We supply canteens and restaurants with cooking lines made up of standard modules. We need a freestanding gas range with six open burners and open pot storage below, for cooks who use it all day.

1. Volume and price: 1,000 a year, at a works cost of no more than 1,100 dollars each.
2. Fit: it goes into a gap 1,210 mm wide. The neighbours are 700 mm deep, with worktops 880 to 920 mm above the floor, and ours must line up with them. Controls may stand up to 30 mm past the front edge. There is 50 mm free behind the line for pipe and cable.
3. Pots: six of 280 mm at once, up to 25 kg each when full. The smallest pan is 120 mm.
4. Heat: at least 24 kW in all. Three places need 5 kW or more for boiling, the other three 3 kW or more. Every flame must turn down to a third of full or less.
5. Supplies: natural gas at 20 mbar through an R1/2 thread to ISO 7-1, and a 230 V earthed socket.
6. Safety: burners light without matches, and the gas to a burner shuts by itself if its flame dies.
7. Spills: half a litre boiling over at any burner stays on top and does not reach gas or mains parts. The top is wiped in place, and whatever goes to the sink lifts off without tools.
8. Storage: at least 1,000 mm wide, 500 mm deep and 440 mm high, for 35 kg of pots spread over the floor.
9. Handling: two fitters carry it in, so 75 kg at most, complete.
10. Service: a fitter reaches the gas controls from the front, with the range left in the line.

# The design

**Six pots in a 1,200 by 700 top**

Six 280 mm pots in one row need 1,680 mm, so they stand in two rows of three. I set the rows 304 mm apart and the columns 405 mm. The worktop is 1,200 by 700 mm, and 31 mm of it overhangs the back panel.

The smallest pan sets how far the grates' fingers reach in. With tips 50 mm from the burner's axis, a 120 mm pan would stand when centred, but could tip when set some 5 to 11 mm aside between two fingers. With tips at 35 mm it stands until it is more than 20 mm aside.

The worst load is 250 N on every grate, or all of one pot's weight on a single finger when it is set down crooked. Grates in 8 mm round bar would fail: 250 N at 124 mm on a section modulus of 50 mm³ gives about 620 MPa. Thicker bar would hold, but eight bars cut and welded into each of 6,000 grates a year works against the price. I choose enamelled cast iron. In grey iron, with frame bars 12 mm wide, each grate would weigh 2.67 kg and the range would be 4 kg too heavy. So the grates are slimmer, in dearer ductile iron, and weigh about 1.85 kg. Their weakest place is the side bar above the air arch, about 8 by 11 mm. With 250 N on one tip it sees about 94 MPa in twist, which with bending added is as hard on it as a pull of about 170 MPa. Grey iron would be close to breaking; this grade, GJS-400-15, yields at 250 MPa cold, and at less at the 350 °C a grate may reach.

**A top that keeps its own spills**

On a flat top, half a litre spread over one burner's 335 by 300 mm would stand 5 mm deep and run to the neighbours. Loose trays under an open top would leave a gap round each tray. So each burner gets a drawn well, seam welded into the worktop. The well's middle rises in a mound, screwed down on a silicone gasket on the burner's deck. Posts on the deck stop the 2 mm gasket at 1.5 mm. A 3.5 mm lip round the burner's hole stiffens the thin mound between its screws. About 0.58 litre fits below the mound's top, where the probe openings are.

The thermocouple and the electrode pass through the deck in these openings, and their collars alone could weep a little. So a PTFE washer, good for 260 °C, lies above each collar. It is let into the deck, which keeps the spark level with the burner's gas slot.

A 280 mm pot reaches 5 mm past the well's opening at front and rear, and the rows leave no room for wider wells and their weld seams. So the grates' front and rear bars stand under the pot's rim and slope inward on top. What drips on them runs off their inner edge onto the well's rounded rim.

**Two flame sizes that must not be mixed up**

Six large burners would give about 35 kW, well over the need, and a coarser low flame for sauces. I use three rated at 6 kW and three at 3.5 kW, with jets of 1.85 and 1.40 mm. At 20 mbar gas leaves at about 73 m/s. With a discharge factor of 0.85 and 35 MJ/m³, that makes about 5.8 and 3.3 kW.

The large lid has 56 ports of 3 mm and 14 keeper ports of 2 mm, 440 mm² in all, or 13.6 W/mm² at its rating. The small one comes to 11.1 W/mm².

Two sizes invite mistakes after washing up. A pin on each venturi stands 26 mm from the axis for large and 20 mm for small, and only the right body drops over it. A lug under the small lid lands on a large body's hub and leaves the lid crooked, so the swap shows.

**From the wall to six jets**

The manifold is 21.3 mm steel tube with a 16.1 mm bore. Full flow for 28.5 kW is about 0.8 litre a second, or 4 m/s. Bought push-and-turn taps clamp onto it, and 8 mm copper tubes run to the jets.

The taps' bypasses set the low flame. In series with its jet, the 0.95 mm bypass passes about 26% of full flow, and the 0.75 mm one about 28%.

Burners hung from the worktop could not be leak tested until the top was on. I mount manifold, taps, jets and venturis on two galvanised rails joined by two stiffeners. This frame is tested on the bench and slides in from the front through notches in the side panels.

The stiffeners also carry the worktop. A row of three pots with grates is about 820 N. If one rail took it all, each stiffener would bring 410 N at 366 mm from the support. On about 1,250 mm³ beside a burner hole that is about 120 MPa. The folding grade of the other galvanised parts would leave little in hand, so the rails are in S250GD, whose 250 MPa yield is twice that. They still need a load test.

**Lighting and shutting off**

Pushing any knob closes a switch on its tap, and one generator sparks at all six burners across 3.5 mm. A thermocouple at each flame holds its tap's magnet valve open; when the flame dies, the valve shuts. The generator, fuse and terminals sit outside the back panel under a cover 28 mm deep, within the worktop's overhang. The generator's outlets reach through the panel, so the worktop has no vent slots above them.

**Controls that come away forwards**

The fascia's knob face leans back 28 degrees, and the spindles stand square to it. Six screws, reached from below, hold the fascia. Pulled straight forward over 25 mm of spindle, it shifts 13 mm sideways to the spindle, so the holes are 40 mm and bought grommets close them.

**A cabinet light enough to carry**

Price and mass decide the sheet. Of the made parts, only the worktop, wells, vent strip and leg tubes are stainless 304. The cabinet is 430, which has no nickel to pay for, mostly at 0.8 mm; making its large panels 1.2 mm would add about 9 kg. Folded edges give the stiffness. The shelf is 1 mm on two galvanised channels.

Each leg is a tube on an M12 bolt with a second tube screwing out of it. It travels 65 mm, which puts the worktop at 870 to 935 mm. The inner tube is 82 mm long. An outer tube of the same length would overlap it by only 8 mm at full extension, so the outer one is 92 mm, which makes 18 mm. At the lowest setting it ends 5 mm above the floor.

**Making a thousand a year**

- Cabinet sheets, rails and channels are cut and folded, with inside radii of one thickness. That avoids form tools.
- Wells are drawn in a press, at 6,000 a year, with walls leaning 8 degrees and holes pierced afterwards.
- Grates, burner bodies and lids are sand cast; the burners' seats are then turned.
- Venturis are die cast in aluminium, with 1 degree of draft and cored screw posts.
- Jets and their holders are turned from brass bar, and air sleeves sawn from tube.
- Knobs are moulded in glass-filled PBT.
- Taps, thermocouples, electrodes, ignition parts and fasteners are bought.

**Building it**

Weld the channels and leg bolts to the shelf, then add back, posts, roof, sides and legs. Build and leak test the gas train, slide it in and screw it down. Fit the mains parts and their cover. Lay the gaskets, lower the worktop with its wells and screw it down. Fasten the fascia, push on the knobs, and lay in bodies, lids and grates. Test flames, earth and insulation last.

**Checked against the brief**

1. Price: not costed. Grade 430 sheet, folding without form tools, cast grates and bought taps serve it, but the parts and labour must be added up against the 1,100 dollars before release.
2. Fit: met. It is 1,201 mm wide over the rivet heads, the worktop sets anywhere from 870 to 935 mm, and the knobs stand 14 mm proud. The inlet thread ends level with the worktop's rear edge, so the fitter's connector uses the space behind.
3. Pots: six of 280 mm fit, and the 120 mm pan stands even when set 20 mm aside. The 25 kg load is to be tested, because of the rails and the slim grates, and with the grates hot.
4. Heat: about 27 kW in all, from three places of 5.8 kW and three of 3.3 kW, with turn-down to 28% or less, by calculation. To be confirmed by a flow test.
5. Supplies: met, with an R1/2 inlet and a 230 V earthed plug.
6. Lighting and flame failure: provided for, to be tested.
7. Spills: the volume is met at 0.58 litre. Tightness is to be tested, at the wells' gaskets as well as at the probes' washers. The grates' sloping bars are to be tried with a 280 mm pot boiling over. Grates, lids and bodies lift off by hand.
8. Storage: met, at 1,160 mm wide, 556 mm deep on the flat and 491 mm high under the screw heads. The spread load gives about 45 MPa in the shelf, whose grade 430 yields above 200 MPa.
9. Mass: not shown yet. With grates of 2.67 kg the parts would come to 78.9 kg. The slimmer grates take off 4.9 kg and the longer leg tubes add 0.1 kg, which makes 74.1 kg, or about 74.4 kg with the leads. I keep the 1.2 mm top. That leaves only 0.6 kg in hand on an estimate, so the first range must be weighed. If it is over 75 kg, the top must come down to 1 mm.
10. Service: the fascia comes off from the front. Reaching the tap clamps with a key is to be tried.

Two more weak spots. The venturi's deck may run near 190 °C, close to the gasket's 200 °C, and must be measured on the first range. At full extension the leg tubes overlap by only 18 mm, and a foot that catches can stay bent, so the range must be lifted over steps. This is to be tried at full extension with a caught foot on a loaded range. If the foot stays bent, the legs need a stop at a worktop height of 920 mm, where the tubes overlap by 33 mm; the model has none yet.

design.py (build123d, millimetres) builds the pieces and their assembly, and ends with product, the parts list, where each made piece names the folder of its shop programs. Part 1 of 2:

FILE: design.py
from math import atan2, cos, degrees, radians, sin, tan

from build123d import *


# Cabinet
WIDTH, DEPTH, TOP, EDGE = 1200, 700, 875, 50
FRONT, BACK, BASE, SHELF, ROOF = -265, 320, 105, 133, 629
T, SHELF_T, TOP_T, RAIL_T, HEAVY_T = 0.8, 1, 1.2, 1.5, 2  # sheet gauges; each is bent at an inside radius of one thickness
SIDE_X = WIDTH / 2 - 2
INNER_X = SIDE_X - T
UNDER_TOP = TOP - TOP_T
RETURN, POST_DEPTH = 18, 32
REAR_RETURN, SIDE_FLANGE, LIP = 48, 28, 15
SHELF_RETURN = 5  # leaves the welding electrode a way to the front brim of the base channel
STEP_Y, STEP_Z, REAR_POST = 295, 195, 20
RIVET_HOLE, PILOT, CLEAR, FLOAT = 4.2, 3.2, 4.8, 6  # holes for 4 mm rivets and 4.2 mm sheet screws
RIVET_NUT_D, RIVET_NUT_HEAD = 6, 0.8  # M4
FRONT_RIVET_X, FRONT_RIVETS = 589, (157, 367, 577)
REAR_RIVET_X, POST_RIVETS = 567, (260, 564)
BACK_RIVETS = (145, 800)
BEARER_RIVET = (-212, 812)
TOP_SCREWS = [(x, BACK + 13) for x in (-450, 450)]
STRIP_Y, STRIP_H = 280, 10
VENT, VENT_PITCH, VENTS = (80, 10), 100, 11

# Fascia and knobs
SLOPE, FACET, KNOB_DOWN, MARK_DOWN = 28, 105, 64, 18
BROW, CREASE, CHIN = (-312, TOP - EDGE - T), (-293, 781), (-316, ROOF - RIVET_NUT_HEAD - T)
FASCIA_SCREWS, BROW_SCREWS = ([(x, y) for x in (-460, 0, 460)] for y in (-281, -329))
BROW_FLANGE = 26
KNOB_PAIRS, KNOB_PITCH, MARK = 452, 98, (8, 10)
SPINDLE_HOLE = 40  # lets the fascia slide off over the spindles; a grommet shuts it
KNOB_D, KNOB_GAP, KNOB_FACE, KNOB_WALL, GRIP_W, GRIP_TOP = 70, 7, 21, 2.2, 17, 37
DIAL_D, DIAL_BORE, DIAL_T, TICK = 66, 46, 0.8, (0.8, 5)
PUSH, FULL, LOW = 4, 90, 160  # the tap's stroke, and its angles at full and low flame

# Hob
COLUMN, ROW_FRONT, ROW_REAR = 405, -180, 124
GRATE, FRAME, FRAME_W, FRAME_TOP, ARCH_H, FOOT_L, GRATE_H = (335, 300), (335, 292), 9, 20, 9, 40, 45  # the well's rim, and the grate's frame on it
SHED = 2.5  # the front and rear bars rise outward by this, and shed a pot's drips into the well
FINGER_W, FINGER_TIP, TIP_H, DIAGONAL = 7, 35, 9, (165, 214)
FINGER_RELIEF = (130, 48, GRATE_H - TIP_H - ARCH_H)  # the cone that the long fingers clear
PEG_R, PEG_DOWN = 182, 16
WELL, WELL_CORNER, WELL_T = (305, 270), 30, 0.6
WELL_DEPTH, WELL_DRAFT, MOUND_R, MOUND_H, MOUND_SLOPE, WELL_HOLE, PROBE_HOLE = 32, 8, 84, 12, 30, 73, 24
DAM_R, DAM_H, DAM_SLOPE = 40, 3.5, 60  # a raised lip round the burner's hole keeps the mound flat on its gasket between the screws
LID_TOP, LID_H, LID_WALL, CAST_WALL, BODY_H, BODY_HUB, LID_SEAT = 896, 15, 9, 5, 16, 10, 11
PORT_D, PORT_Z, PORT_RISE, KEEPER_D, KEEPER_Z, LID_EDGE = 3, 7, 10, 2, -2.5, 2.5
SLOT, GALLERY = 1, 1.5  # the keeper ports feed a gallery in the body's rim, whose slot carries the retention flame
KEY_D, KEY_H, KEY_HOLE = 5, 8, 6  # a pin on each venturi, at its own radius for each rating, takes the body's offset hole
LUG_R, LUG_DOWN = 33.5, 4  # a lug under the small lid lands on the hub of a large body and cocks the lid there
LARGE = dict(name="Large", kw=6, d=110, hub=36, key=26, ports=56, throat=20, jet=1.85, bypass=0.95)  # on natural gas at 20 mbar; 1.5 kW at low
SMALL = dict(name="Small", kw=3.5, d=100, hub=26, key=20, ports=40, throat=17, jet=1.4, bypass=0.75)  # 0.95 kW at low
KNOB_X = [pair + s * KNOB_PITCH / 2 for pair in (-KNOB_PAIRS, 0, KNOB_PAIRS) for s in (-1, 1)]
CELLS = [(x, y) for x in (-COLUMN, 0, COLUMN) for y in (ROW_REAR, ROW_FRONT)]  # the left knob of each pair works the rear burner
BURNERS = [(knob, *cell, size) for knob, cell, size in zip(KNOB_X, CELLS, (LARGE, SMALL, SMALL, LARGE, SMALL, LARGE))]
BODY_Z, SPIGOT_H = LID_TOP - LID_H - SLOT - BODY_H, BODY_H + SLOT - LID_SEAT
MOUND_Z = TOP - WELL_DEPTH + MOUND_H

# Gas train
RAIL_Z, RAIL_W, RAIL_H, RAIL_X, RAIL_FOOT = 833, 60, 48, 592, 46
RAIL_SCREWS = [(x, y) for x in (-560, 560) for y in (-38, 38)]
BEARER_L, BEARER_W, BEARER_H, STIFFENER_L, STIFFENER_SCREW = 400, 48, 36, 570, 14
VENTURI_DOWN, VENTURI_D, SEAT_D, SPIGOT_D, OUTLET_D, BELL_L, DIE_DRAFT = 76, 26.5, 68, 29, 24, 10, 1
DECK, DECK_T, POST_D, POST_HOLE, GASKET_T, SQUEEZE = (158, 90), 3, 10, (3.8, 9.5), 2, 0.5  # the posts are cored for ST4.2 tapping screws
POSTS = [(x, y) for x in (-46, 46) for y in (-20, 20)]  # the well is screwed to all four, the rail to the first and the last
DECK_Z = MOUND_Z - GASKET_T + SQUEEZE
SLEEVE_D, SLEEVE_WALL, SLEEVE_L, SLEEVE_Z, SLEEVE_SCREW, SLEEVE_TURN, LEAST_AIR = 36, 4, 36, 744, 30, -75, 10
PROBE_OFF, PROBE_D, PROBE_FLAT, PROBE_TAIL, SPARK_GAP = 7, 8, 3, 42, 3.5  # M8x1 bushes
PROBE_WASHER = (11, 1.4, 1)  # diameter, width and squeezed height; let into the deck's underside, so that the collar still seats on the deck
JET_Z, JET_AF, JET_HEAD, JET_SHANK, JET_BORE, JET_THREAD, JET_PITCH = 730, 8, 6, 7, 3, 6, 0.75
JET_RELIEF, JET_LAND = (5, 1.2), 3
HOLDER_AF, HOLDER_HEAD, HOLDER_SHANK, HOLDER_TAPPED, BRACKET_W = 19, 6, 26, 9, 36
TUBE_D, TUBE_WALL, TUBE_BEND, TUBE_Z, TUBE_ASIDE = 8, 1, 16, 641, 35
UNION, UNION_PITCH, SOCKET_D, SOCKET_L, CONE_D, CONE_L, NUT_ON, NUT_H = 14, 1.5, 8.1, 7, 11, 2.5, 7, 13  # M14x1.5 compression end for 8 mm tube
PIPE_D, PIPE_WALL, PIPE_BEND, PIPE_START, INLET_X, INLET_Y, TAPPING_D = 21.3, 2.6, 35, -540, 561, 324, 8  # DN15 pipe
INLET_THREAD = (20.955, 1.814, 8.2, 16)  # R1/2 to ISO 7-1, taper 1:16 (gauge diameter, pitch, gauge length, length)
INLET_AF, INLET_HEX, INLET_HOLE, INLET_FLANGE, INLET_SCREW = 24, 10, 31, (34, 84), 30
TEST_X, TEST_HOLE, TEST_THREAD, TEST_BOSS = 170, 3, (9.728, 0.907, 7), 22  # pressure test point, R1/8 to ISO 7-1
PLUG_D, PLUG_L, PLUG_HEAD = 15.7, 5, 3
HANGER_X, HANGER_LUG, HANGER_SCREWS = (-280, 280), 16, (800, 818)
HANGER_FOOT = (10, 30)  # its middle behind the pipe, and its length
SPINDLE_D, SPINDLE_FLAT, SPINDLE_TOP, HUB_Z = 8, 2.5, 25, 15  # 8 x 6.5 flatted tap spindle
HUB_D, CLIP_T, CLIP_H, CLIP_BOW = 11.8, 0.3, 8, 0.15
SADDLE, SADDLE_SCREW, CLAMP_TOP, OUTLET_BACK, OUTLET_L, TAP_L = (0, 26, -74), 16, 34, 48, 26, 108

# Legs
LEG_X, LEG_ROWS, LEG_D, LEG_WALL, FOOT_D, FOOT_WALL, LEG_TUBE_L, FOOT_TUBE_L = 545, (-225, 180), 55, 2, 50, 1.5, 92, 82
PAD_H, FOOT_IN = 3, 5  # the foot screws in by 5, and out by 60 with its thread in full; beyond that it comes off
INSERT_FLANGE, INSERT_L, KNURL_FIT, LEG_THREAD, LEG_PITCH, LEG_STUD = 3, 12, 0.1, 12, 1.75, 90  # the stud is a bolt, welded by its head

# Ignition; the mains parts stand on studs outside the back panel, shut in by a cover under the worktop's overhang
COVER, COVER_BRIM, COVER_X, MAINS_Z = (280, 72, 28), 20, -255, 668
GENERATOR, TERMINAL, EARTH, GROMMET, GLAND_X = (-200, MAINS_Z), (-325, MAINS_Z), (-365, MAINS_Z + 20), (-290, MAINS_Z + 18), -365
GENERATOR_SCREW, TOWER_PITCH, TOWER_L, LUG_T, GROMMET_HOLE = 64, 16, 20, 3, 12
STUD_L, STUD_HEAD = 12, (12, 1.8)  # M4 projection weld screws
SWITCH_Z, PLUNGER_TOP, PLUNGER_TRAVEL, COLLAR_Z = -15, -4.5, 2.5, -2.5  # a full push sinks the plunger by 2, and it makes at 1
EARTH_LUG_T, LOCK_WASHER_T, LEAD_CLIPS = 0.8, 0.6, [(-30, y) for y in (-80, 80)]
COVER_STUDS = [(x, y) for x in (-80, 80) for y in (-48, 48)]
STUDS = [TERMINAL, *[(GENERATOR[0] + s * GENERATOR_SCREW, MAINS_Z) for s in (-1, 1)], *[(COVER_X + x, MAINS_Z - y) for x, y in COVER_STUDS]]

UP, DOWN = (Align.CENTER, Align.CENTER, Align.MIN), (Align.CENTER, Align.CENTER, Align.MAX)


def facet(down, x=0):
    """The plane of the knob facet, so far down from its crease; z points to the cook."""
    s, c = sin(radians(SLOPE)), cos(radians(SLOPE))
    return Plane((x, CREASE[0] - down * s, CREASE[1] - down * c), x_dir=(1, 0, 0), z_dir=(0, -c, s))


PROFILE = [BROW, CREASE, (facet(FACET).origin.Y, facet(FACET).origin.Z), CHIN]
TAP_OUTLET = Pos(0, 0, -OUTLET_BACK) * Rot(90 + SLOPE, 0, 0)  # points straight down once the tap is fitted
PIPE = facet(KNOB_DOWN).from_local_coords(SADDLE)
SOCKET = (facet(KNOB_DOWN).location * TAP_OUTLET * Pos(0, 0, OUTLET_L - SOCKET_L)).position
COLUMNS = [(x, 0) for x in (-COLUMN, 0, COLUMN)]
VENT_X = [place.position.X for place in GridLocations(VENT_PITCH, 0, VENTS, 1)]
STIFFENER_SCREWS = [(s * COLUMN / 2 + k * STIFFENER_SCREW, 0) for s in (-1, 1) for k in (-1, 1)]
INLET_SCREWS = [(INLET_X, PIPE.Z + s * INLET_SCREW) for s in (-1, 1)]
PROBE_R = (LARGE["d"] + SMALL["d"]) / 4 + PROBE_OFF
MID_ROW = (ROW_FRONT + ROW_REAR) / 2
BEARER_Z = RAIL_Z - RAIL_H - RAIL_T
HANGER_FEET = [(x + HANGER_LUG, PIPE.Y + HANGER_FOOT[0]) for x in HANGER_X]


class Folded(BaseSketchObject):
    """The section of a folded sheet that lies to the left of the line through the points."""

    def __init__(self, points, t):
        p = [Vector(q) for q in points]
        ways = [(b - a).normalized() for a, b in zip(p, p[1:])]
        radii = [2 * t if u.cross(v).Z > 0 else t for u, v in zip(ways, ways[1:])]
        left = [Vector(-u.Y, u.X) for u in ways]
        far = [q + (m + n) * (t / (1 + m.dot(n))) for q, m, n in zip(p, left[:1] + left, left + left[-1:])]
        with BuildLine(mode=Mode.PRIVATE) as rim:
            for line, bends in ((p, radii), (far, [3 * t - r for r in radii])):
                at = line[0]
                for corner, r, u, v in zip(line[1:], bends, ways, ways[1:]):
                    setback = r * (u - v).length / (u + v).length
                    Line(at, corner - u * setback)
                    at = corner + v * setback
                    TangentArc(corner - u * setback, at, tangent=u)
                Line(at, line[-1])
            Line(p[0], far[0])
            Line(p[-1], far[-1])
        super().__init__(Face(rim.wire()))


def handed(part, hand):
    """The right-hand piece as drawn, or its mirror image for the left."""
    return part if hand > 0 else part.mirror(Plane.YZ)


# ---------------------------------------------------------------- cabinet

def pan(width, depth, height, t, front_return=0):
    """An upturned tray with its top on z = 0."""
    x, y, relief = width / 2, depth / 2, 2.5 * t
    with BuildPart() as tray:
        with BuildSketch(Plane.YZ):
            Folded([(y, -height), (y, 0), (-y, 0), (-y, -height), *([(front_return - y, -height)] if front_return else [])], t)
        extrude(amount=x - relief, both=True)
        with BuildSketch(Plane.XZ):
            Folded([(x, -height), (x, 0), (-x, 0), (-x, -height)], t)
        extrude(amount=y - relief, both=True)
        with Locations((0, 0, -relief)):
            skirt = height - relief * (2 if front_return else 1)
            with GridLocations(0, depth - t, 1, 2):
                Box(width, t, skirt, align=DOWN)
            with GridLocations(width - t, 0, 2, 1):
                Box(t, depth - 2 * t - 0.9, skirt, align=DOWN)
    return tray.part


def make_worktop():
    with BuildPart() as top:
        add(pan(WIDTH, DEPTH, EDGE, TOP_T, 2 * LIP))
        with BuildSketch():
            with Locations(CELLS):
                RectangleRounded(WELL[0] + 6, WELL[1] + 6, WELL_CORNER + 3)
            with Locations([(x, STRIP_Y + 22) for x in VENT_X if abs(x - COVER_X) > COVER[0] / 2]):  # none above the ignition leads
                SlotOverall(*VENT)
            with Locations(TOP_SCREWS):
                Circle(PILOT / 2)
        extrude(amount=-TOP_T, mode=Mode.SUBTRACT)
        with Locations([(x, y, TOP_T - EDGE) for x, y in BROW_SCREWS]):
            Hole(PILOT / 2, TOP_T)
    return top.part


def make_vent_strip():
    with BuildPart() as strip:
        add(pan(WIDTH - 2 * TOP_T, DEPTH / 2 - STRIP_Y - 2 * TOP_T, STRIP_H, T))
        with BuildSketch(), GridLocations(VENT_PITCH, 0, VENTS, 1):
            SlotOverall(*VENT)
        extrude(amount=-T, mode=Mode.SUBTRACT)
    return strip.part


def hat(width, height, brim, t, length):
    """A top-hat channel along x, open upward, with its underside on z = 0."""
    w = width / 2
    with BuildPart() as channel:
        with BuildSketch(Plane.YZ):
            Folded([(-w - brim, height - t), (-w, height - t), (-w, 0), (w, 0), (w, height - t), (w + brim, height - t)], t)
        extrude(amount=length / 2, both=True)
    return channel.part


def make_top_stiffener():  # ties the two burner rails into a frame, and carries the worktop
    pitch = ROW_REAR - ROW_FRONT
    with BuildPart() as stiffener:
        add(hat(56, UNDER_TOP - RAIL_Z, LIP, TOP_T, STIFFENER_L))
        with GridLocations(pitch, 2 * STIFFENER_SCREW, 2, 2):
            Hole(CLEAR / 2)
        with BuildSketch():  # lightening windows
            SlotOverall(pitch - 50, 30)
            with GridLocations((pitch + STIFFENER_L) / 2, 0, 2, 1):
                SlotOverall(pitch / 3, 30)
        extrude(amount=TOP_T, mode=Mode.SUBTRACT)
    return stiffener.part


def make_base_channel():
    with BuildPart() as channel:
        add(hat(44, SHELF - SHELF_T - BASE, 12, RAIL_T, 2 * INNER_X - 6))
        with GridLocations(2 * LEG_X, 0, 2, 1):
            Hole(LEG_THREAD / 2 + 0.25)
    return channel.part


def make_side_panel(hand):
    with BuildPart() as side:
        with BuildSketch(Plane.XY.offset(BASE)):
            Folded([(-RETURN, FRONT), (0, FRONT), (0, BACK), (-REAR_RETURN, BACK)], T)
        extrude(amount=UNDER_TOP - 3 * T - BASE)
        with BuildSketch(Plane.XZ.offset(-FRONT - 3 * T)):
            Folded([(0, BASE), (0, UNDER_TOP), (-SIDE_FLANGE, UNDER_TOP)], T)
        extrude(amount=FRONT - BACK + 6 * T)
        with Locations([Pos(FRONT_RIVET_X - SIDE_X, FRONT, z) * Rot(90, 0, 0) for z in FRONT_RIVETS],
                       [Pos(REAR_RIVET_X - SIDE_X, BACK, z) * Rot(-90, 0, 0) for z in POST_RIVETS + BACK_RIVETS],
                       Pos(0, *BEARER_RIVET) * Rot(0, 90, 0)):
            Hole(RIVET_HOLE / 2, T)
        with Locations((RAIL_X + 1.5 - SIDE_X - RETURN / 2, FRONT, BEARER_Z)):  # the rails go in through this notch
            Box(RETURN, 2 * T, RAIL_H + 15, align=UP, mode=Mode.SUBTRACT)
        if hand > 0:  # notch for the gas inlet
            with BuildSketch(Plane.XZ.offset(-BACK)):
                with Locations((INLET_X - SIDE_X - 10, PIPE.Z)):
                    SlotCenterToCenter(20, INLET_HOLE + 2)
                with Locations([(x - SIDE_X, z) for x, z in INLET_SCREWS]):
                    Circle(FLOAT / 2)
            extrude(amount=T, mode=Mode.SUBTRACT)
    return handed(side.part, hand)


def make_front_post(hand):
    with BuildPart() as post:
        with BuildSketch():
            Folded([(0, POST_DEPTH), (0, 0), (RETURN - 3 * T, 0)], T)
        extrude(amount=ROOF - SHELF)
        with Locations([Pos(FRONT_RIVET_X - SIDE_X + RETURN, 0, z - SHELF) * Rot(90, 0, 0) for z in FRONT_RIVETS]):
            Hole(RIVET_HOLE / 2, T)
    return handed(post.part, hand)


def make_rear_post():
    x = INNER_X - REAR_POST - REAR_RIVET_X
    with BuildPart() as post:
        with BuildSketch():
            Folded([(x + REAR_POST - 0.5, T - REAR_POST), (x + T, T - REAR_POST), (x + T, 0), (-9, 0)], T)
        extrude(amount=(ROOF - STEP_Z) / 2, both=True)
        with Locations(Plane.XZ), GridLocations(0, POST_RIVETS[1] - POST_RIVETS[0], 1, 2):
            Hole(RIVET_HOLE / 2, 2 * T)
    return post.part


def make_back_panel():
    with BuildPart() as back:
        with BuildSketch(Plane.YZ):
            Folded([(-LIP, BASE), (0, BASE), (0, UNDER_TOP - T), (LIP + 10, UNDER_TOP - T)], T)
        extrude(amount=SIDE_X - REAR_RETURN - 4, both=True)
        with BuildSketch(Plane.XZ):
            with Locations((0, (BASE + UNDER_TOP) / 2)):
                Rectangle(2 * INNER_X - 4, UNDER_TOP - BASE - 6 * T)
        extrude(amount=T)
        with BuildSketch(Plane.XZ):
            with Locations([(x, z) for x in (-REAR_RIVET_X, REAR_RIVET_X) for z in POST_RIVETS + BACK_RIVETS]):
                Circle(RIVET_HOLE / 2)
            with Locations((0, 755)), GridLocations(VENT_PITCH, 20, VENTS, 3):  # combustion air
                SlotOverall(*VENT)
            with Locations((INLET_X, PIPE.Z)):
                Circle(INLET_HOLE / 2)
            with Locations(INLET_SCREWS):
                Circle(FLOAT / 2)
            with Locations(GENERATOR):  # the spark generator's outlets reach through
                SlotOverall(6 * TOWER_PITCH, 13)
            with Locations(GROMMET):
                Circle(GROMMET_HOLE / 2)
            with Locations(EARTH, *STUDS):
                Circle(RIVET_HOLE / 2)
        extrude(amount=T, mode=Mode.SUBTRACT)
        with Locations([(x, y - BACK + T, UNDER_TOP) for x, y in TOP_SCREWS]):
            Hole(FLOAT / 2, T)
    return back.part


def make_shelf():
    front, rear, low, step = FRONT + T, BACK - 2 * T, BASE - SHELF, STEP_Z - SHELF
    with BuildPart() as shelf:
        with BuildSketch(Plane.YZ):
            Folded([(rear, step - 11), (rear, step), (STEP_Y, step), (STEP_Y, 0), (front, 0), (front, low), (front + SHELF_RETURN, low)], SHELF_T)
        extrude(amount=INNER_X - 3 * SHELF_T, both=True)
        with BuildSketch(Plane.XZ.offset(-front - 3 * SHELF_T)):
            Folded([(INNER_X, low), (INNER_X, 0), (-INNER_X, 0), (-INNER_X, low)], SHELF_T)
        extrude(amount=front - STEP_Y + 5 * SHELF_T)
    return shelf.part


def make_cupboard_roof():  # heat shield under the burners
    nose, rear = FRONT - 33, BACK - 2 * T
    with BuildPart() as roof:
        with BuildSketch(Plane.YZ):
            Folded([(nose, 8), (nose, 0), (rear, 0), (rear, LIP)], T)
        extrude(amount=SIDE_X - RETURN - T, both=True)
        with BuildSketch(Plane.XZ.offset(-FRONT - 3 * T)):
            Folded([(-INNER_X, LIP), (-INNER_X, 0), (INNER_X, 0), (INNER_X, LIP)], T)
        extrude(amount=FRONT - rear + 6 * T)
        with Locations(FASCIA_SCREWS):
            Hole(RIVET_NUT_D / 2)
        with Locations(HANGER_FEET):
            Hole(FLOAT / 2)
    return roof.part

def make_fascia():
    with BuildPart() as fascia:
        with BuildSketch(Plane.YZ):
            Folded([(BROW[0] - BROW_FLANGE, BROW[1]), *PROFILE, (FRONT - T, CHIN[1])], T)
        extrude(amount=INNER_X, both=True)
        with Locations([facet(KNOB_DOWN, x) for x in KNOB_X]):
            Hole(SPINDLE_HOLE / 2, 2 * T)
        with Locations([(x, y, CHIN[1] + T) for x, y in FASCIA_SCREWS], [(x, y, BROW[1] + T) for x, y in BROW_SCREWS]):
            Hole(FLOAT / 2, T)
        with BuildSketch(*[Plane(facet(MARK_DOWN, x).location * Rot(0, 0, 0 if y == ROW_REAR else 180)) for x, _, y, _ in BURNERS]):
            w, h = MARK  # index diamonds, whose closed half points to the rear or the front burner
            Polygon((-w, 0), (w, 0), (0, h), align=None)
            offset(amount=-0.6, kind=Kind.INTERSECTION, mode=Mode.SUBTRACT)
            Polygon((-w, -0.8), (0, -h - 0.8), (w, -0.8), (w - 0.8, -0.8), (0, 0.2 - h), (0.8 - w, -0.8), align=None)
        extrude(amount=-0.3, mode=Mode.SUBTRACT)
    return fascia.part


def make_fascia_cheek():
    with BuildPart() as cheek:
        with BuildSketch(Plane.YZ) as outline:
            Polygon((FRONT, BROW[1]), *PROFILE, (FRONT, CHIN[1]), align=None)
            fillet(outline.vertices().sort_by(Axis.X)[:4], 2 * T)
        extrude(amount=T / 2, both=True)
    return cheek.part


def make_rail_bearer():
    with BuildPart() as bearer:
        with BuildSketch(Plane.XZ):
            Folded([(-BEARER_W, 0), (0, 0), (0, BEARER_H)], RAIL_T)
        extrude(amount=BEARER_L / 2, both=True)
        with Locations([(x - INNER_X, row + y - MID_ROW) for row in (ROW_FRONT, ROW_REAR) for x, y in RAIL_SCREWS if x > 0]):
            Hole(PILOT / 2)
        with Locations([Pos(0, s * (BEARER_RIVET[0] - MID_ROW), BEARER_RIVET[1] - BEARER_Z) * Rot(0, 90, 0) for s in (-1, 1)]):
            Hole(RIVET_HOLE / 2)
        with Locations(LEAD_CLIPS):
            Hole(CLEAR / 2)
    return bearer.part

def make_mains_cover():
    x, y, h, relief = COVER[0] / 2, COVER[1] / 2, COVER[2], 2.5 * T
    with BuildPart() as cover:
        with BuildSketch(Plane.YZ):
            Folded([(y + COVER_BRIM, T), (y, T), (y, h), (-y, h), (-y, T), (-y - COVER_BRIM, T)], T)
        extrude(amount=x - relief, both=True)
        with BuildSketch(Plane.XZ):
            Folded([(x, 0.3), (x, h), (-x, h), (-x, 0.3)], T)
        extrude(amount=y - relief, both=True)
        with Locations(COVER_STUDS):
            Hole(FLOAT / 2)
        with Locations(Pos(GLAND_X - COVER_X, y, h / 2) * Rot(-90, 0, 0)):
            Hole(8.2, T)
    return cover.part


# ---------------------------------------------------------------- legs

def tube(d, wall, length):
    with BuildPart() as piece:
        Cylinder(d / 2, length, align=UP)
        Hole(d / 2 - wall)
    return piece.part


def make_leg_tube():
    return tube(LEG_D, LEG_WALL, LEG_TUBE_L)


def make_foot_tube():
    return tube(FOOT_D, FOOT_WALL, FOOT_TUBE_L)


def make_insert(d, wall):  # knurled, tapped M12, pressed into the top of a leg or foot tube
    with BuildPart() as insert:
        Cylinder(d / 2, INSERT_FLANGE, align=DOWN)
        Cylinder((d + KNURL_FIT) / 2 - wall, INSERT_L, align=DOWN)
        chamfer(insert.edges().sort_by(Axis.Z)[0], 1)
        Hole(LEG_THREAD / 2)
    return insert.part


# ---------------------------------------------------------------- hob

def well_form(t):
    """All that lies under the well's skin, t below its upper face."""
    opening = t * tan(radians(45 - WELL_DRAFT / 2))
    mound = MOUND_R - t * tan(radians(MOUND_SLOPE / 2))
    dam = DAM_R - t * tan(radians(DAM_SLOPE / 2))
    with BuildPart() as form:
        with Locations((0, 0, -t)):
            Box(GRATE[0] + 100, GRATE[1] + 100, 2 * WELL_DEPTH, align=DOWN)
        with BuildSketch(Plane.XY.offset(-t)):
            RectangleRounded(WELL[0] + 2 * opening, WELL[1] + 2 * opening, WELL_CORNER + opening)
        extrude(amount=-WELL_DEPTH, taper=WELL_DRAFT, mode=Mode.SUBTRACT)
        with Locations((0, 0, -t - WELL_DEPTH)):
            Cone(mound + MOUND_H / tan(radians(MOUND_SLOPE)), mound, MOUND_H, align=UP)
            with Locations((0, 0, MOUND_H)):
                Cone(dam, dam - DAM_H / tan(radians(DAM_SLOPE)), DAM_H, align=UP)
        _, floor, crown, cap, rim = form.faces().filter_by(Plane.XY).sort_by(Axis.Z)
        fillet(floor.edges(), 10 + t)
        fillet([*crown.outer_wire().edges(), *rim.inner_wires()[0].edges()], 5 - t)
        fillet(crown.inner_wires()[0].edges(), 2 * WELL_T + t)
        fillet(cap.edges(), 3 * WELL_T - t)
    return form.part


def make_spill_well():
    """Seam welded into the worktop; its mound is screwed down on a gasket on the venturi's deck, so that the top is liquid-tight."""
    with BuildPart() as well:
        with BuildSketch(Plane.XY.offset(1)):
            RectangleRounded(*GRATE, 6)
        extrude(amount=-WELL_DEPTH - 3)
        add(well_form(0), mode=Mode.INTERSECT)
        add(well_form(WELL_T), mode=Mode.SUBTRACT)
        for d, at in mound_holes(FLOAT):
            with Locations(at):
                Hole(d / 2)
    return well.part


def mound_holes(post):
    """Diameter and place of the holes for the burner's seat, the two probes and the four posts."""
    return [(WELL_HOLE, (0, 0)), *[(PROBE_HOLE, (s * PROBE_R, 0)) for s in (-1, 1)], *[(post, at) for at in POSTS]]


def make_well_gasket():  # the silicone is a soft closed-cell grade
    with BuildPart() as gasket:
        with BuildSketch():
            SlotOverall(*DECK)
            for d, at in mound_holes(POST_D + 0.5):
                with Locations(at):
                    Circle(d / 2, mode=Mode.SUBTRACT)
        extrude(amount=GASKET_T)
    return gasket.part


def make_grate():
    """Parted at the top of the frame; the four long fingers rise over the burner."""
    w, d, slant = *FRAME, degrees(atan2(GRATE[1], GRATE[0]))
    fingers = [(a, FINGER_TIP, (d if a % 180 else w) / 2 - 0.3) for a in (0, 90, 180, 270)]
    fingers += [(a, *DIAGONAL) for a in (slant, 180 - slant, 180 + slant, -slant)]
    parting = Plane.XY.offset(FRAME_TOP)
    with BuildPart() as grate:
        with BuildSketch(parting) as plan:
            for angle, tip, root in fingers:
                with Locations(Rot(0, 0, angle) * Pos((tip + root) / 2, 0)):
                    RectangleRounded(root - tip, FINGER_W, 3)
        extrude(amount=GRATE_H - FRAME_TOP, taper=2)
        extrude(plan.sketch, ARCH_H - FRAME_TOP, taper=2)
        fillet(grate.edges().group_by(Axis.Z)[-1], 1.5)
        with Locations((0, 0, ARCH_H)):
            Cone(*FINGER_RELIEF, align=UP, mode=Mode.SUBTRACT)
        with BuildPart() as frame:
            with BuildSketch(parting):
                RectangleRounded(w, d, 3)
            extrude(amount=-FRAME_TOP, taper=2)
            with BuildSketch():
                RectangleRounded(w - 2 * FRAME_W + 2, d - 2 * FRAME_W + 2, 12)
            extrude(amount=FRAME_TOP, taper=2, mode=Mode.SUBTRACT)
            for plane, span in ((Plane.XZ, w), (Plane.YZ, d)):  # air arches between the corner feet
                with BuildSketch(plane) as arch:
                    Trapezoid(span - 2 * FOOT_L, ARCH_H, 70, align=(Align.CENTER, Align.MIN))
                    fillet(arch.vertices().group_by(Axis.Y)[-1], 4)
                extrude(amount=w, both=True, mode=Mode.SUBTRACT)
        with BuildPart():  # blends at the fingers' roots
            extrude(offset(plan.sketch, 1.7, mode=Mode.PRIVATE), 1.8, taper=45)
            extrude(frame.faces().sort_by(Axis.Z)[-1], 2, mode=Mode.INTERSECT)
        with BuildSketch(Plane.YZ):  # slopes on the front and rear bars
            for s in (-1, 1):
                Polygon((s * (d / 2 - FRAME_W + 1), FRAME_TOP - 0.2), (s * (d / 2 - 1), FRAME_TOP - 1), (s * (d / 2 - 1.2), FRAME_TOP + SHED), align=None)
        extrude(amount=w / 2 - 3, both=True)
        with BuildSketch(parting):  # pegs that locate in the well's corners
            with Locations([Rot(0, 0, angle) * Pos(PEG_R, 0) for angle, *_ in fingers[4:]]):
                Circle(6)
        extrude(amount=-FRAME_TOP - PEG_DOWN, taper=2)
    return grate.part


def make_burner_body(size):
    r, bore, hub = size["d"] / 2, SPIGOT_D / 2 + 0.2, size["hub"]
    register, seat = r - CAST_WALL, r - LID_WALL
    with BuildPart() as body:
        with BuildSketch(Plane.XZ) as half:
            Polygon((bore, 0), (r, 0), (r, BODY_H), (register + GALLERY, BODY_H), (register + GALLERY, LID_SEAT + 2 * GALLERY), (register, LID_SEAT + GALLERY),
                    (register, LID_SEAT), (seat, LID_SEAT), (seat - 1, CAST_WALL), (hub + 2, CAST_WALL), (hub, BODY_HUB), (bore, BODY_HUB), align=None)
            fillet(half.vertices().group_by(Axis.Y)[1], 3)
            chamfer(half.vertices().group_by(Axis.Y)[0].sort_by(Axis.X)[0], 1)
        revolve(axis=Axis.Z)
        with Locations((0, size["key"])):
            Hole(KEY_HOLE / 2)
    return body.part


def ports(size):
    """Each flame port's mouth, with z pointing out of it, and its diameter: the main row, and the sparser keeper row in the spigot."""
    n, r = size["ports"], size["d"] / 2
    main = [(Rot(0, 0, 360 * k / n) * Pos(r, 0, PORT_Z) * Rot(0, 90 - PORT_RISE, 0), PORT_D) for k in range(n)]
    return main + [(Rot(0, 0, 360 * (k + 0.5) / n) * Pos(r - CAST_WALL - 0.25, 0, KEEPER_Z) * Rot(0, 90, 0), KEEPER_D) for k in range(0, n, 4)]


def make_burner_lid(size, drilled=True):
    """Stands on its turned spigot in the body, with its shoulder, z = 0, a slot's width above the rim."""
    r, spigot, ceiling = size["d"] / 2, size["d"] / 2 - CAST_WALL - 0.25, LID_H - CAST_WALL
    with BuildPart() as lid:
        with BuildSketch(Plane.XZ) as half:
            Polygon((0, LID_H), (0, ceiling), (r - LID_WALL - 1, ceiling), (r - LID_WALL, -SPIGOT_H), (spigot, -SPIGOT_H), (spigot, 0), (r, 0), (r, LID_H), align=None)
            fillet([v for v in half.vertices() if v.X > 1 and v.Y > 1], LID_EDGE)
        revolve(axis=Axis.Z)
        if size is SMALL:
            with Locations((0, LUG_R, ceiling)):
                Cone(3, 4, ceiling + SPIGOT_H + LUG_DOWN, align=DOWN)
        for d in (PORT_D, KEEPER_D) if drilled else ():
            with Locations([mouth for mouth, port in ports(size) if port == d]):
                Cylinder(d / 2, 1, align=UP, mode=Mode.SUBTRACT)
                Hole(d / 2, LID_WALL + 2 if d == PORT_D else CAST_WALL)
    return lid.part


def make_venturi(size):
    """The mixing tube, a broad seat for the burner, and a deck that carries the two probes and the well. z = 0 is the rail's top."""
    lean, seat, deck, mound = tan(radians(DIE_DRAFT)), BODY_Z - RAIL_Z, DECK_Z - RAIL_Z, MOUND_Z - RAIL_Z
    foot, end, r, (pilot, deep) = VENTURI_D / 2, seat + BODY_HUB, SEAT_D / 2, POST_HOLE
    parting, ceiling, probe = deck - DECK_T, seat - DECK_T, size["d"] / 2 + PROBE_OFF
    with BuildPart() as venturi:
        with BuildSketch(Plane.XY.offset(parting)):
            SlotOverall(*DECK)
            Circle(r - 1, mode=Mode.SUBTRACT)
        extrude(amount=DECK_T)
        with BuildSketch(Plane.XZ) as half:  # bell mouth, throat and diffuser inside; spigot and hollow seat outside
            Polygon((foot - 1.2, -VENTURI_DOWN), (foot, -VENTURI_DOWN), (foot + (VENTURI_DOWN + ceiling) * lean, ceiling), (r - DECK_T, ceiling), (r - DECK_T + 0.6, parting),
                    (r + 3, parting), (r + 3, deck), (r + 0.5, deck), (r, seat), (SPIGOT_D / 2, seat), (SPIGOT_D / 2 - BODY_HUB * lean, end), (OUTLET_D / 2, end),
                    (size["throat"] / 2, BELL_L - VENTURI_DOWN), align=None)
            fillet([v for v in half.vertices() if parting + 1 < v.Y < seat + 1 and v.X < r + 1], 0.8)
        revolve(axis=Axis.Z)
        with Locations((0, size["key"], seat)):
            Cone(KEY_D / 2, KEY_D / 2 - 0.4, KEY_H, align=UP)
        with Locations(POSTS):
            Cone(POST_D / 2 - 0.4, POST_D / 2, parting, align=UP)
            with Locations((0, 0, deck)):  # these stand in the gasket and limit its squeeze
                Cylinder(POST_D / 2, mound - deck, align=UP)
            with Locations(Pos(0, 0, mound) * Rot(180, 0, 0), (0, 0, 0)):
                Cone(pilot / 2, pilot / 2 - 0.15, deep, align=UP, mode=Mode.SUBTRACT)
        fillet([edge for edge in venturi.edges().filter_by(GeomType.CIRCLE) if abs(edge.radius - POST_D / 2) < 0.01 and edge.center().Z < deck - 1], 0.8)
        with BuildSketch(Plane.XY.offset(parting)):
            with Locations((-probe, 0)):
                Circle(PROBE_D / 2 + 0.1)
            with Locations(Pos(probe, 0) * Rot(0, 0, -90)):  # its flat keeps the electrode's wire toward the burner
                add(flatted(0.1, PROBE_FLAT, PROBE_D))
        extrude(amount=DECK_T, mode=Mode.SUBTRACT)
        with Locations([(s * probe, 0, parting) for s in (-1, 1)]):  # recesses for the probes' washers
            Cone(PROBE_WASHER[0] / 2 + 0.1, PROBE_WASHER[0] / 2 + 0.1 - PROBE_WASHER[2] * lean, PROBE_WASHER[2], align=UP, mode=Mode.SUBTRACT)
    return venturi.part


def make_air_sleeve():  # slides on the venturi and sets the primary air
    with BuildPart() as sleeve:
        add(tube(SLEEVE_D, SLEEVE_WALL, SLEEVE_L))
        with Locations(Pos(SLEEVE_D / 2, 0, SLEEVE_SCREW) * Rot(0, 90, 0)):
            Hole(2, SLEEVE_WALL + 1)  # M4
    return sleeve.part


# ---------------------------------------------------------------- gas train

def make_burner_rail():
    w, low, foot = RAIL_W / 2, 3 * RAIL_T - RAIL_H, hat(RAIL_W, RAIL_H, LIP, RAIL_T, RAIL_FOOT)
    with BuildPart() as rail:
        with BuildSketch(Plane.YZ):
            Folded([(w, low), (w, 0), (-w, 0), (-w, low)], RAIL_T)
        extrude(amount=RAIL_X, both=True)
        with GridLocations(2 * RAIL_X - RAIL_FOOT, 0, 2, 1):  # feet that stand on the bearers, close to the side panels
            add(Rot(180, 0, 0) * foot)
        with Locations(RAIL_SCREWS):
            Hole(FLOAT / 2)
        with BuildSketch():
            with Locations(COLUMNS):
                Circle(SLEEVE_D / 2 + 0.5)
                with Locations(POSTS[::3]):
                    Circle(CLEAR / 2)
                with GridLocations(2 * PROBE_R, 0, 2, 1):
                    Circle(10)
            with Locations(STIFFENER_SCREWS):
                Circle(PILOT / 2)
        extrude(amount=-RAIL_T, mode=Mode.SUBTRACT)
        with Locations([Pos(x + HANGER_LUG, -w, z - RAIL_Z) * Rot(90, 0, 0) for x in HANGER_X for z in HANGER_SCREWS]):
            Hole(PILOT / 2, RAIL_T)
    return rail.part


def make_jet_bracket():  # its upturned toe stops the air sleeve, so that the primary air is never shut
    toe, back = SLEEVE_WALL / 2 - SLEEVE_D / 2 - HEAVY_T / 2, RAIL_W / 2 + HEAVY_T
    with BuildPart() as bracket:
        with BuildSketch(Plane.YZ):
            Folded([(toe, LEAST_AIR), (toe, -HEAVY_T), (back, -HEAVY_T), (back, RAIL_Z - JET_Z - 10)], HEAVY_T)
        extrude(amount=BRACKET_W / 2, both=True)
        Hole(UNION / 2 + 0.15)
    return bracket.part


def socket_cut():
    """The tube socket and olive cone of a compression end, below its face at z = 0."""
    with BuildPart(mode=Mode.PRIVATE) as cut:
        Cylinder(SOCKET_D / 2, SOCKET_L, align=DOWN)
        Cone(SOCKET_D / 2, CONE_D / 2, CONE_L, align=DOWN)
    return cut.part


def make_jet_holder():
    with BuildPart() as holder:
        with BuildSketch():
            RegularPolygon(HOLDER_AF / 2, 6, major_radius=False)
        extrude(amount=HOLDER_HEAD)
        Cylinder(UNION / 2, HOLDER_SHANK, align=DOWN)
        chamfer(holder.edges().sort_by(Axis.Z)[0], 1)
        Hole((JET_THREAD - JET_PITCH) / 2)
        with Locations((0, 0, HOLDER_HEAD)):
            Hole(JET_THREAD / 2, HOLDER_TAPPED)
        add(Pos(0, 0, -HOLDER_SHANK) * Rot(180, 0, 0) * socket_cut(), mode=Mode.SUBTRACT)
    return holder.part


def make_jet(size):  # M6x0.75 burner jet
    with BuildPart() as jet:
        with BuildSketch():
            RegularPolygon(JET_AF / 2, 6, major_radius=False)
        extrude(amount=JET_HEAD)
        Cylinder(JET_RELIEF[0] / 2, JET_RELIEF[1], align=DOWN)
        with Locations((0, 0, -JET_RELIEF[1])):
            Cylinder(JET_THREAD / 2, JET_SHANK - JET_RELIEF[1], align=DOWN)
        chamfer(jet.edges().sort_by(Axis.Z)[0], 0.5)
        with BuildSketch(Plane.XZ):
            Polygon((0, -JET_SHANK), (JET_BORE / 2, -JET_SHANK), (JET_BORE / 2, JET_HEAD - JET_LAND), (0, JET_HEAD - JET_LAND + JET_BORE / 2 * tan(radians(31))), align=None)
        revolve(axis=Axis.Z, mode=Mode.SUBTRACT)
        Hole(size["jet"] / 2)
    return jet.part


def feed_path(burner):
    """A feed tube's corners, from its end in the tap: down, along, round the front burner if that stands in the way, and up into the jet holder."""
    knob_x, x, y, _ = burner
    aside = [(x - TUBE_ASIDE, ROW_FRONT, TUBE_Z)] if y == ROW_REAR and abs(x - knob_x) < TUBE_ASIDE else []
    corners = [(knob_x, SOCKET.Y, SOCKET.Z), (knob_x, SOCKET.Y, TUBE_Z), *aside, (x, y, TUBE_Z), (x, y, JET_Z - HOLDER_SHANK + SOCKET_L)]
    return [Vector(corner) - Vector(corners[0]) for corner in corners]


def bent_tube(corners, radius, d, wall):
    with BuildPart() as piece:
        with BuildLine() as path:
            FilletPolyline(corners, radius=radius)
        with BuildSketch(Plane(corners[0], z_dir=Vector(corners[1]) - Vector(corners[0]))):
            Circle(d / 2)
            Circle(d / 2 - wall, mode=Mode.SUBTRACT)
        sweep(path=path.wire())
    return piece.part


def make_feed_tube(burner):
    return bent_tube(feed_path(burner), TUBE_BEND, TUBE_D, TUBE_WALL)


def make_manifold():
    with BuildPart() as manifold:
        add(bent_tube([(PIPE_START, 0, 0), (INLET_X, 0, 0), (INLET_X, INLET_Y - PIPE.Y, 0)], PIPE_BEND, PIPE_D, PIPE_WALL))
        with Locations([Pos(x, 0, 0) * Rot(180 - SLOPE, 0, 0) for x in KNOB_X]):
            Cylinder(TAPPING_D / 2, PIPE_D, align=UP, mode=Mode.SUBTRACT)
        with Locations(Pos(TEST_X, 0, 0) * Rot(90, 0, 0)):
            Cylinder(TEST_HOLE / 2, PIPE_D, align=UP, mode=Mode.SUBTRACT)
    return manifold.part


def make_inlet_flange():  # anchors the inlet in the cabinet's rear corner
    with BuildPart() as flange:
        with BuildSketch():
            RectangleRounded(*INLET_FLANGE, 4)
        extrude(amount=HEAVY_T)
        Hole(PIPE_D / 2 + 0.15)
        with GridLocations(0, 2 * INLET_SCREW, 1, 2):
            Hole(PILOT / 2)
    return flange.part


def make_manifold_plug():
    with BuildPart() as plug:
        Cylinder(PIPE_D / 2, PLUG_HEAD, align=DOWN)
        Cylinder(PLUG_D / 2, PLUG_L, align=UP)
        chamfer(plug.edges().sort_by(Axis.Z)[-1], 0.5)
    return plug.part

def make_manifold_hanger():  # spans from the front rail to the roof, and takes the push on the knobs
    rail, low, high = ROW_FRONT - RAIL_W / 2 - PIPE.Y, HANGER_SCREWS[0] - 8 - PIPE.Z, HANGER_SCREWS[1] + 8 - PIPE.Z
    (middle, length), floor, rear = HANGER_FOOT, ROOF + T - PIPE.Z, rail - 3 * RAIL_T
    toe, heel, ankle = middle - length / 2, middle + length / 2, floor + 12
    with BuildPart() as hanger:
        with BuildSketch(Plane.XY.offset(low)):
            Folded([(HANGER_LUG + 9, rail), (0, rail), (0, heel)], RAIL_T)
        extrude(amount=high - low)
        with BuildSketch(Plane.XZ.offset(-heel)):
            Folded([(0, ankle), (0, floor), (HANGER_LUG + 9, floor)], RAIL_T)
        extrude(amount=length)
        with BuildSketch(Plane.YZ):
            Polygon((toe, ankle), (rear, ankle), (rear, high), (middle, high), (-18, 15), (-18, -15), align=None)
            Circle(PIPE_D / 2 + 0.15, mode=Mode.SUBTRACT)
        extrude(amount=RAIL_T)
        with Locations([Pos(HANGER_LUG, rail - RAIL_T, z - PIPE.Z) * Rot(90, 0, 0) for z in HANGER_SCREWS], (HANGER_LUG, middle, floor + RAIL_T)):
            Hole(CLEAR / 2, RAIL_T)
    return hanger.part


def flatted(grow, flat=SPINDLE_FLAT, d=SPINDLE_D):
    """The D section of a spindle or bush, grown all round."""
    with BuildSketch(mode=Mode.PRIVATE) as section:
        Circle(d / 2 + grow)
        with Locations((0, flat + grow)):
            Rectangle(2 * d, d, align=(Align.CENTER, Align.MIN), mode=Mode.SUBTRACT)
    return section.sketch


def make_knob():
    """A shell with a bar grip; its hub holds a spring clip, and sits on the shoulder of the spindle's flat. z = 0 is the fascia."""
    r, boss, wall, dial = KNOB_D / 2, DIAL_BORE / 2 - 0.2, KNOB_WALL, KNOB_FACE - DIAL_T
    edge = r - (dial - KNOB_GAP) * tan(radians(2)) - 0.1

    def shell(inset):
        with BuildPart(mode=Mode.PRIVATE) as form:
            with BuildSketch(Plane.XY.offset(KNOB_GAP)):
                Circle(r - inset)
            extrude(amount=dial - inset - KNOB_GAP, taper=2)
            with BuildSketch(Plane.XY.offset(dial - inset)):
                Circle(boss - inset)
            extrude(amount=2, taper=10)
            with BuildSketch(Plane.XY.offset(dial + 2 - inset)):
                RectangleRounded(GRIP_W - 2 * inset, 2 * boss - 4 - 2 * inset, 5.5 - inset)
            extrude(amount=GRIP_TOP - dial - 2, taper=5)
            fillet(form.edges().group_by(Axis.Z)[-1], 3.4 - inset)
        return form.part

    with BuildPart() as knob:
        add(shell(0))
        with BuildSketch(Plane.XZ):  # rim round the dial
            Polygon((DIAL_D / 2 + 0.2, dial), (edge, dial), (edge - 0.1, KNOB_FACE), (DIAL_D / 2 + 0.3, KNOB_FACE), align=None)
        revolve(axis=Axis.Z)
        add(shell(wall), mode=Mode.SUBTRACT)
        with Locations((0, 0, HUB_Z)):  # hub
            Cone(HUB_D / 2, HUB_D / 2 + 0.25, GRIP_TOP - wall - HUB_Z, align=UP)
        for start, end, grow, draft in ((HUB_Z, HUB_Z + CLIP_H, CLIP_T - 0.02, 0), (HUB_Z + CLIP_H, GRIP_TOP - wall, 0.12, 1)):  # the clip's seat, and the coring above it
            with BuildSketch(Plane.XY.offset(start)):
                add(flatted(grow))
            extrude(amount=end - start, taper=draft, mode=Mode.SUBTRACT)
    return knob.part


def ticks():
    """The dial's ticks at off, full and low flame, each along its y."""
    return [Rot(0, 0, -angle) * Pos(0, (DIAL_D + DIAL_BORE) / 4) for angle in (0, FULL, LOW)]


def make_dial():
    with BuildPart() as dial:
        Cylinder(DIAL_D / 2, DIAL_T, align=DOWN)
        Hole(DIAL_BORE / 2)
        with Locations(ticks()):
            Box(*TICK, 0.2, align=DOWN, mode=Mode.SUBTRACT)
    return dial.part


# ---------------------------------------------------------------- bought parts

def pipe_cut():
    return Pos(SADDLE) * Rot(0, 90, 0) * Solid.make_cylinder(PIPE_D / 2, 40, Plane.XY.offset(-20))

def make_tap():
    """The fixed part of a push-and-turn safety tap; the magnet valve and springs inside are left undrawn. z = 0 is the fascia."""
    saddle = Pos(0, 0, SADDLE[2]) * Rot(-90, 0, 0)
    with BuildPart() as tap:
        with BuildSketch(Plane.XZ):
            Polygon((4.03, -12), (7, -12), (7, -23), (11, -23), (11, -37), (10, -37), (10, -98), (6, -98), (6, -TAP_L), (0, -TAP_L),
                    (0, -79), (3.5, -79), (3.5, -66), (6.02, -66), (6.02, -38), (4.03, -38), align=None)
        revolve(axis=Axis.Z)
        with Locations(saddle * Pos(0, 0, 8)):
            Box(20, 2 * SADDLE_SCREW + 10, 16, align=UP)
        add(pipe_cut(), mode=Mode.SUBTRACT)
        with Locations(saddle * Pos(0, 0, 14)):
            Cylinder(7.5, 10, align=UP, mode=Mode.SUBTRACT)  # seal recess
            Cylinder(TAPPING_D / 2 - 0.2, 4.5, align=UP)
            Hole(2.5, 14)
        with Locations(saddle * Pos(0, 0, 9)), GridLocations(0, 2 * SADDLE_SCREW, 1, 2):
            Cylinder(2, 20, align=UP, mode=Mode.SUBTRACT)
        with Locations(TAP_OUTLET * Pos(0, 0, 4)):
            Cylinder(UNION / 2, OUTLET_L - 4, align=UP)
        with Locations((0, 0, -38)):
            Cylinder(6.02, 28, align=DOWN, mode=Mode.SUBTRACT)
        with Locations(TAP_OUTLET):
            Cylinder(2.5, OUTLET_L, align=UP, mode=Mode.SUBTRACT)
        add(TAP_OUTLET * Pos(0, 0, OUTLET_L) * socket_cut(), mode=Mode.SUBTRACT)
        with BuildSketch(Plane.XZ), Locations((0, -26)):  # the recess in which the stop pin turns and sinks
            Rectangle(9, 3 + PUSH, align=(Align.MIN, Align.MAX))
        revolve(axis=Axis.Z, revolution_arc=LOW, mode=Mode.SUBTRACT)
        with Locations([Rot(0, 0, angle) * Pos(4.5, 0, -26) for angle in (0, LOW)]):
            Box(9, 3, 3 + PUSH, align=DOWN, mode=Mode.SUBTRACT)
    return tap.part


def make_tap_spindle(size):
    """Spindle with a groove for its clip, stop pin and plug, with its full-flame port and low-flame bypass."""
    with BuildPart() as spindle:
        with BuildSketch(Plane.XZ):
            Polygon((0, SPINDLE_TOP), (4, SPINDLE_TOP), (4, COLLAR_Z + 0.95), (3.5, COLLAR_Z + 0.95), (3.5, COLLAR_Z), (4, COLLAR_Z),
                    (4, -38), (6, -38), (6, -61), (3.5, -61), (3.5, -44), (0, -44), align=None)
        revolve(axis=Axis.Z)
        with Locations((0, SPINDLE_FLAT + 2, HUB_Z)):
            Box(SPINDLE_D, 4, SPINDLE_TOP, align=UP, mode=Mode.SUBTRACT)
        with Locations((4, 0, -26)):
            Box(8, 3, 3, align=DOWN)
        for angle, d in ((FULL, 5), (LOW, size["bypass"])):
            with Locations(Rot(0, 0, -angle) * TAP_OUTLET):
                Cylinder(d / 2, 12, align=UP, mode=Mode.SUBTRACT)
    return spindle.part


def make_tap_clamp():
    with BuildPart() as clamp:
        with Locations(Pos(0, CLAMP_TOP, SADDLE[2]) * Rot(-90, 0, 0)):
            Box(20, 2 * SADDLE_SCREW + 10, 6, align=DOWN)
            Box(20, 2 * SADDLE_SCREW - 10, 6, align=UP)
            with GridLocations(0, 2 * SADDLE_SCREW, 1, 2):
                Hole(2.25)
        add(pipe_cut(), mode=Mode.SUBTRACT)
    return clamp.part


def make_tap_seal():
    with BuildPart() as seal:
        with Locations(Pos(0, 14, SADDLE[2]) * Rot(-90, 0, 0)):
            Cylinder(7, 8, align=UP)
            Hole(TAPPING_D / 2)
        add(Pos(0, 0.35, 0) * pipe_cut(), mode=Mode.SUBTRACT)  # squeezed by the pipe
    return seal.part


def make_knob_clip():
    with BuildPart() as clip:
        with BuildSketch():  # the bowed leaf that presses on the flat is drawn as a thicker wall and the barbs are left off
            add(flatted(CLIP_T))
            add(flatted(0, SPINDLE_FLAT - CLIP_BOW), mode=Mode.SUBTRACT)
        extrude(amount=CLIP_H)
    return clip.part


def make_switch():
    """Sits on the tap's neck, with two hooks behind the tap's cover; its tabs are shrouded. z = 0 is the fascia."""
    with BuildPart() as switch:
        with Locations((0, 0, SWITCH_Z)):
            Box(28, 30, 16)
            with GridLocations(0, 22, 1, 2):
                Box(40, 7, 3.5)
        Hole(7.05)
        with BuildSketch(Plane.XZ):
            Polygon((11.05, -23), (11.05, -37.05), (10.4, -37.05), (10.4, -37.5), (11.05, -39.5), (12.25, -39.5), (12.25, -23), align=None)
            mirror(about=Plane.YZ)
        extrude(amount=2.5, both=True)
    return switch.part


def make_switch_plunger():
    return turned((4.3, PLUNGER_TOP - 4.5), (6.8, PLUNGER_TOP - 4.5), (6.8, PLUNGER_TOP), (4.3, PLUNGER_TOP))


def make_spindle_clip():
    with BuildPart() as clip:
        add(tube(14, 3.5, 0.9))
        Box(14, 5.8, 0.9, align=(Align.MIN, Align.CENTER, Align.MIN), mode=Mode.SUBTRACT)
    return clip.part


def turned(*outline):
    with BuildPart() as piece:
        with BuildSketch(Plane.XZ):
            Polygon(*outline, align=None)
        revolve(axis=Axis.Z)
    return piece.part


def make_nut(d, af, height):
    with BuildPart() as nut:
        with BuildSketch():
            RegularPolygon(af / 2, 6, major_radius=False)
        extrude(amount=height)
        Hole(d / 2)
    return nut.part


def make_tube_nut():
    with BuildPart() as nut:
        add(Pos(0, 0, -NUT_ON) * make_nut(TUBE_D + 0.3, 17, NUT_H))
        add(turned((0, -NUT_ON), (UNION / 2, -NUT_ON), (UNION / 2, 2.5), (5.21, 2.5), (4.05, 4.5), (0, 4.5)), mode=Mode.SUBTRACT)
    return nut.part


def make_olive():
    return turned((4, -2), (4.34, -2), (5.21, -0.5), (5.21, 2.5), (4.34, 4), (4, 4))


def make_pan_screw(d, length, tapping=False):
    tip = [(0.4, -length), (d / 2, 0.8 * d - length)] if tapping else [(d / 2 - 0.45, -length), (d / 2, 0.5 - length)]
    with BuildPart() as screw:
        add(turned((0, -length), *tip, (d / 2, 0), (4, 0), (4, 1.5), (2.5, 3.1), (0, 3.1)))
        with Locations((0, 0, 3.1)), PolarLocations(0, 2, angular_range=180):
            Box(4, 0.9, 1.8, align=DOWN, mode=Mode.SUBTRACT)
    return screw.part


def make_cap_screw(length):
    with BuildPart() as screw:
        add(turned((0, -length), (1.55, -length), (2, 0.5 - length), (2, 0), (3.5, 0), (3.5, 4), (0, 4)))
        with BuildSketch(Plane.XY.offset(4)):
            RegularPolygon(1.5, 6, major_radius=False)
        extrude(amount=-2.2, mode=Mode.SUBTRACT)
    return screw.part


def make_inlet_nipple():
    """A hexagon for the fitter's second spanner, and the tapered thread; z = 0 is the pipe's end."""
    d, _, gauge, length = INLET_THREAD
    with BuildPart() as nipple:
        add(make_nut(12, INLET_AF, INLET_HEX))
        Cylinder(PLUG_D / 2, PLUG_L, align=DOWN)
        with Locations((0, 0, INLET_HEX)):
            Cone((d + (length - gauge) / 16) / 2, (d - gauge / 16) / 2, length, align=UP)
        Hole(6)
    return nipple.part


def make_test_boss():
    """z = 0 is the pipe's axis."""
    with BuildPart() as boss:
        Cylinder(7.5, TEST_BOSS, align=UP)
        Cylinder(PIPE_D / 2, 20, rotation=(0, 90, 0), mode=Mode.SUBTRACT)
        Hole(TEST_HOLE / 2)
        with Locations((0, 0, TEST_BOSS)):
            Hole(TEST_THREAD[0] / 2, TEST_THREAD[2] + 2)
    return boss.part


def make_test_nipple():  # takes a manometer's hose; drawn shut by its screw, and its taper as a plain thread
    d, _, length = TEST_THREAD
    with BuildPart() as nipple:
        add(make_nut(d / 2, 12, 5))
        add(turned((0, -length), (d / 2, -length), (d / 2, 0), (3.8, 0), (3.8, 12), (4.5, 14), (3.8, 20), (0, 20)))
    return nipple.part


def make_spindle_grommet():
    """Shuts the fascia's hole, with a lip on the spindle. z = 0 is the fascia."""
    r, lip = SPINDLE_HOLE / 2, SPINDLE_D / 2
    return turned((lip, 6), (lip, 3), (lip + 3, 0.3), (r - 2, 0.3), (r - 2, -3), (r - 0.5, -3), (r + 0.8, -T), (r, -T), (r, 0), (r + 3, 0), (r + 3, 1.5), (lip + 3.5, 1.5), (lip + 1.2, 6))


def make_lead_grommet():
    r = GROMMET_HOLE / 2
    return turned((r - 2.5, 2), (r - 2.5, -3), (r - 0.5, -3), (r + 0.8, -T), (r, -T), (r, 0), (r + 2.5, 0), (r + 2.5, 2))


def make_lead_clip():
    """z = 0 is the underside of the sheet that it snaps into."""
    with BuildPart() as clip:
        add(turned((0, -3), (5, -3), (5, 0), (2.3, 0), (2.3, RAIL_T), (2.8, RAIL_T), (1.5, 6), (0, 6)))
        with Locations((0, 0, 0.5)):
            Box(1.8, 6, 6, align=UP, mode=Mode.SUBTRACT)
        add(Pos(0, 2.5, -7.5) * Rot(90, 0, 0) * tube(10, 1.2, 5))
    return clip.part
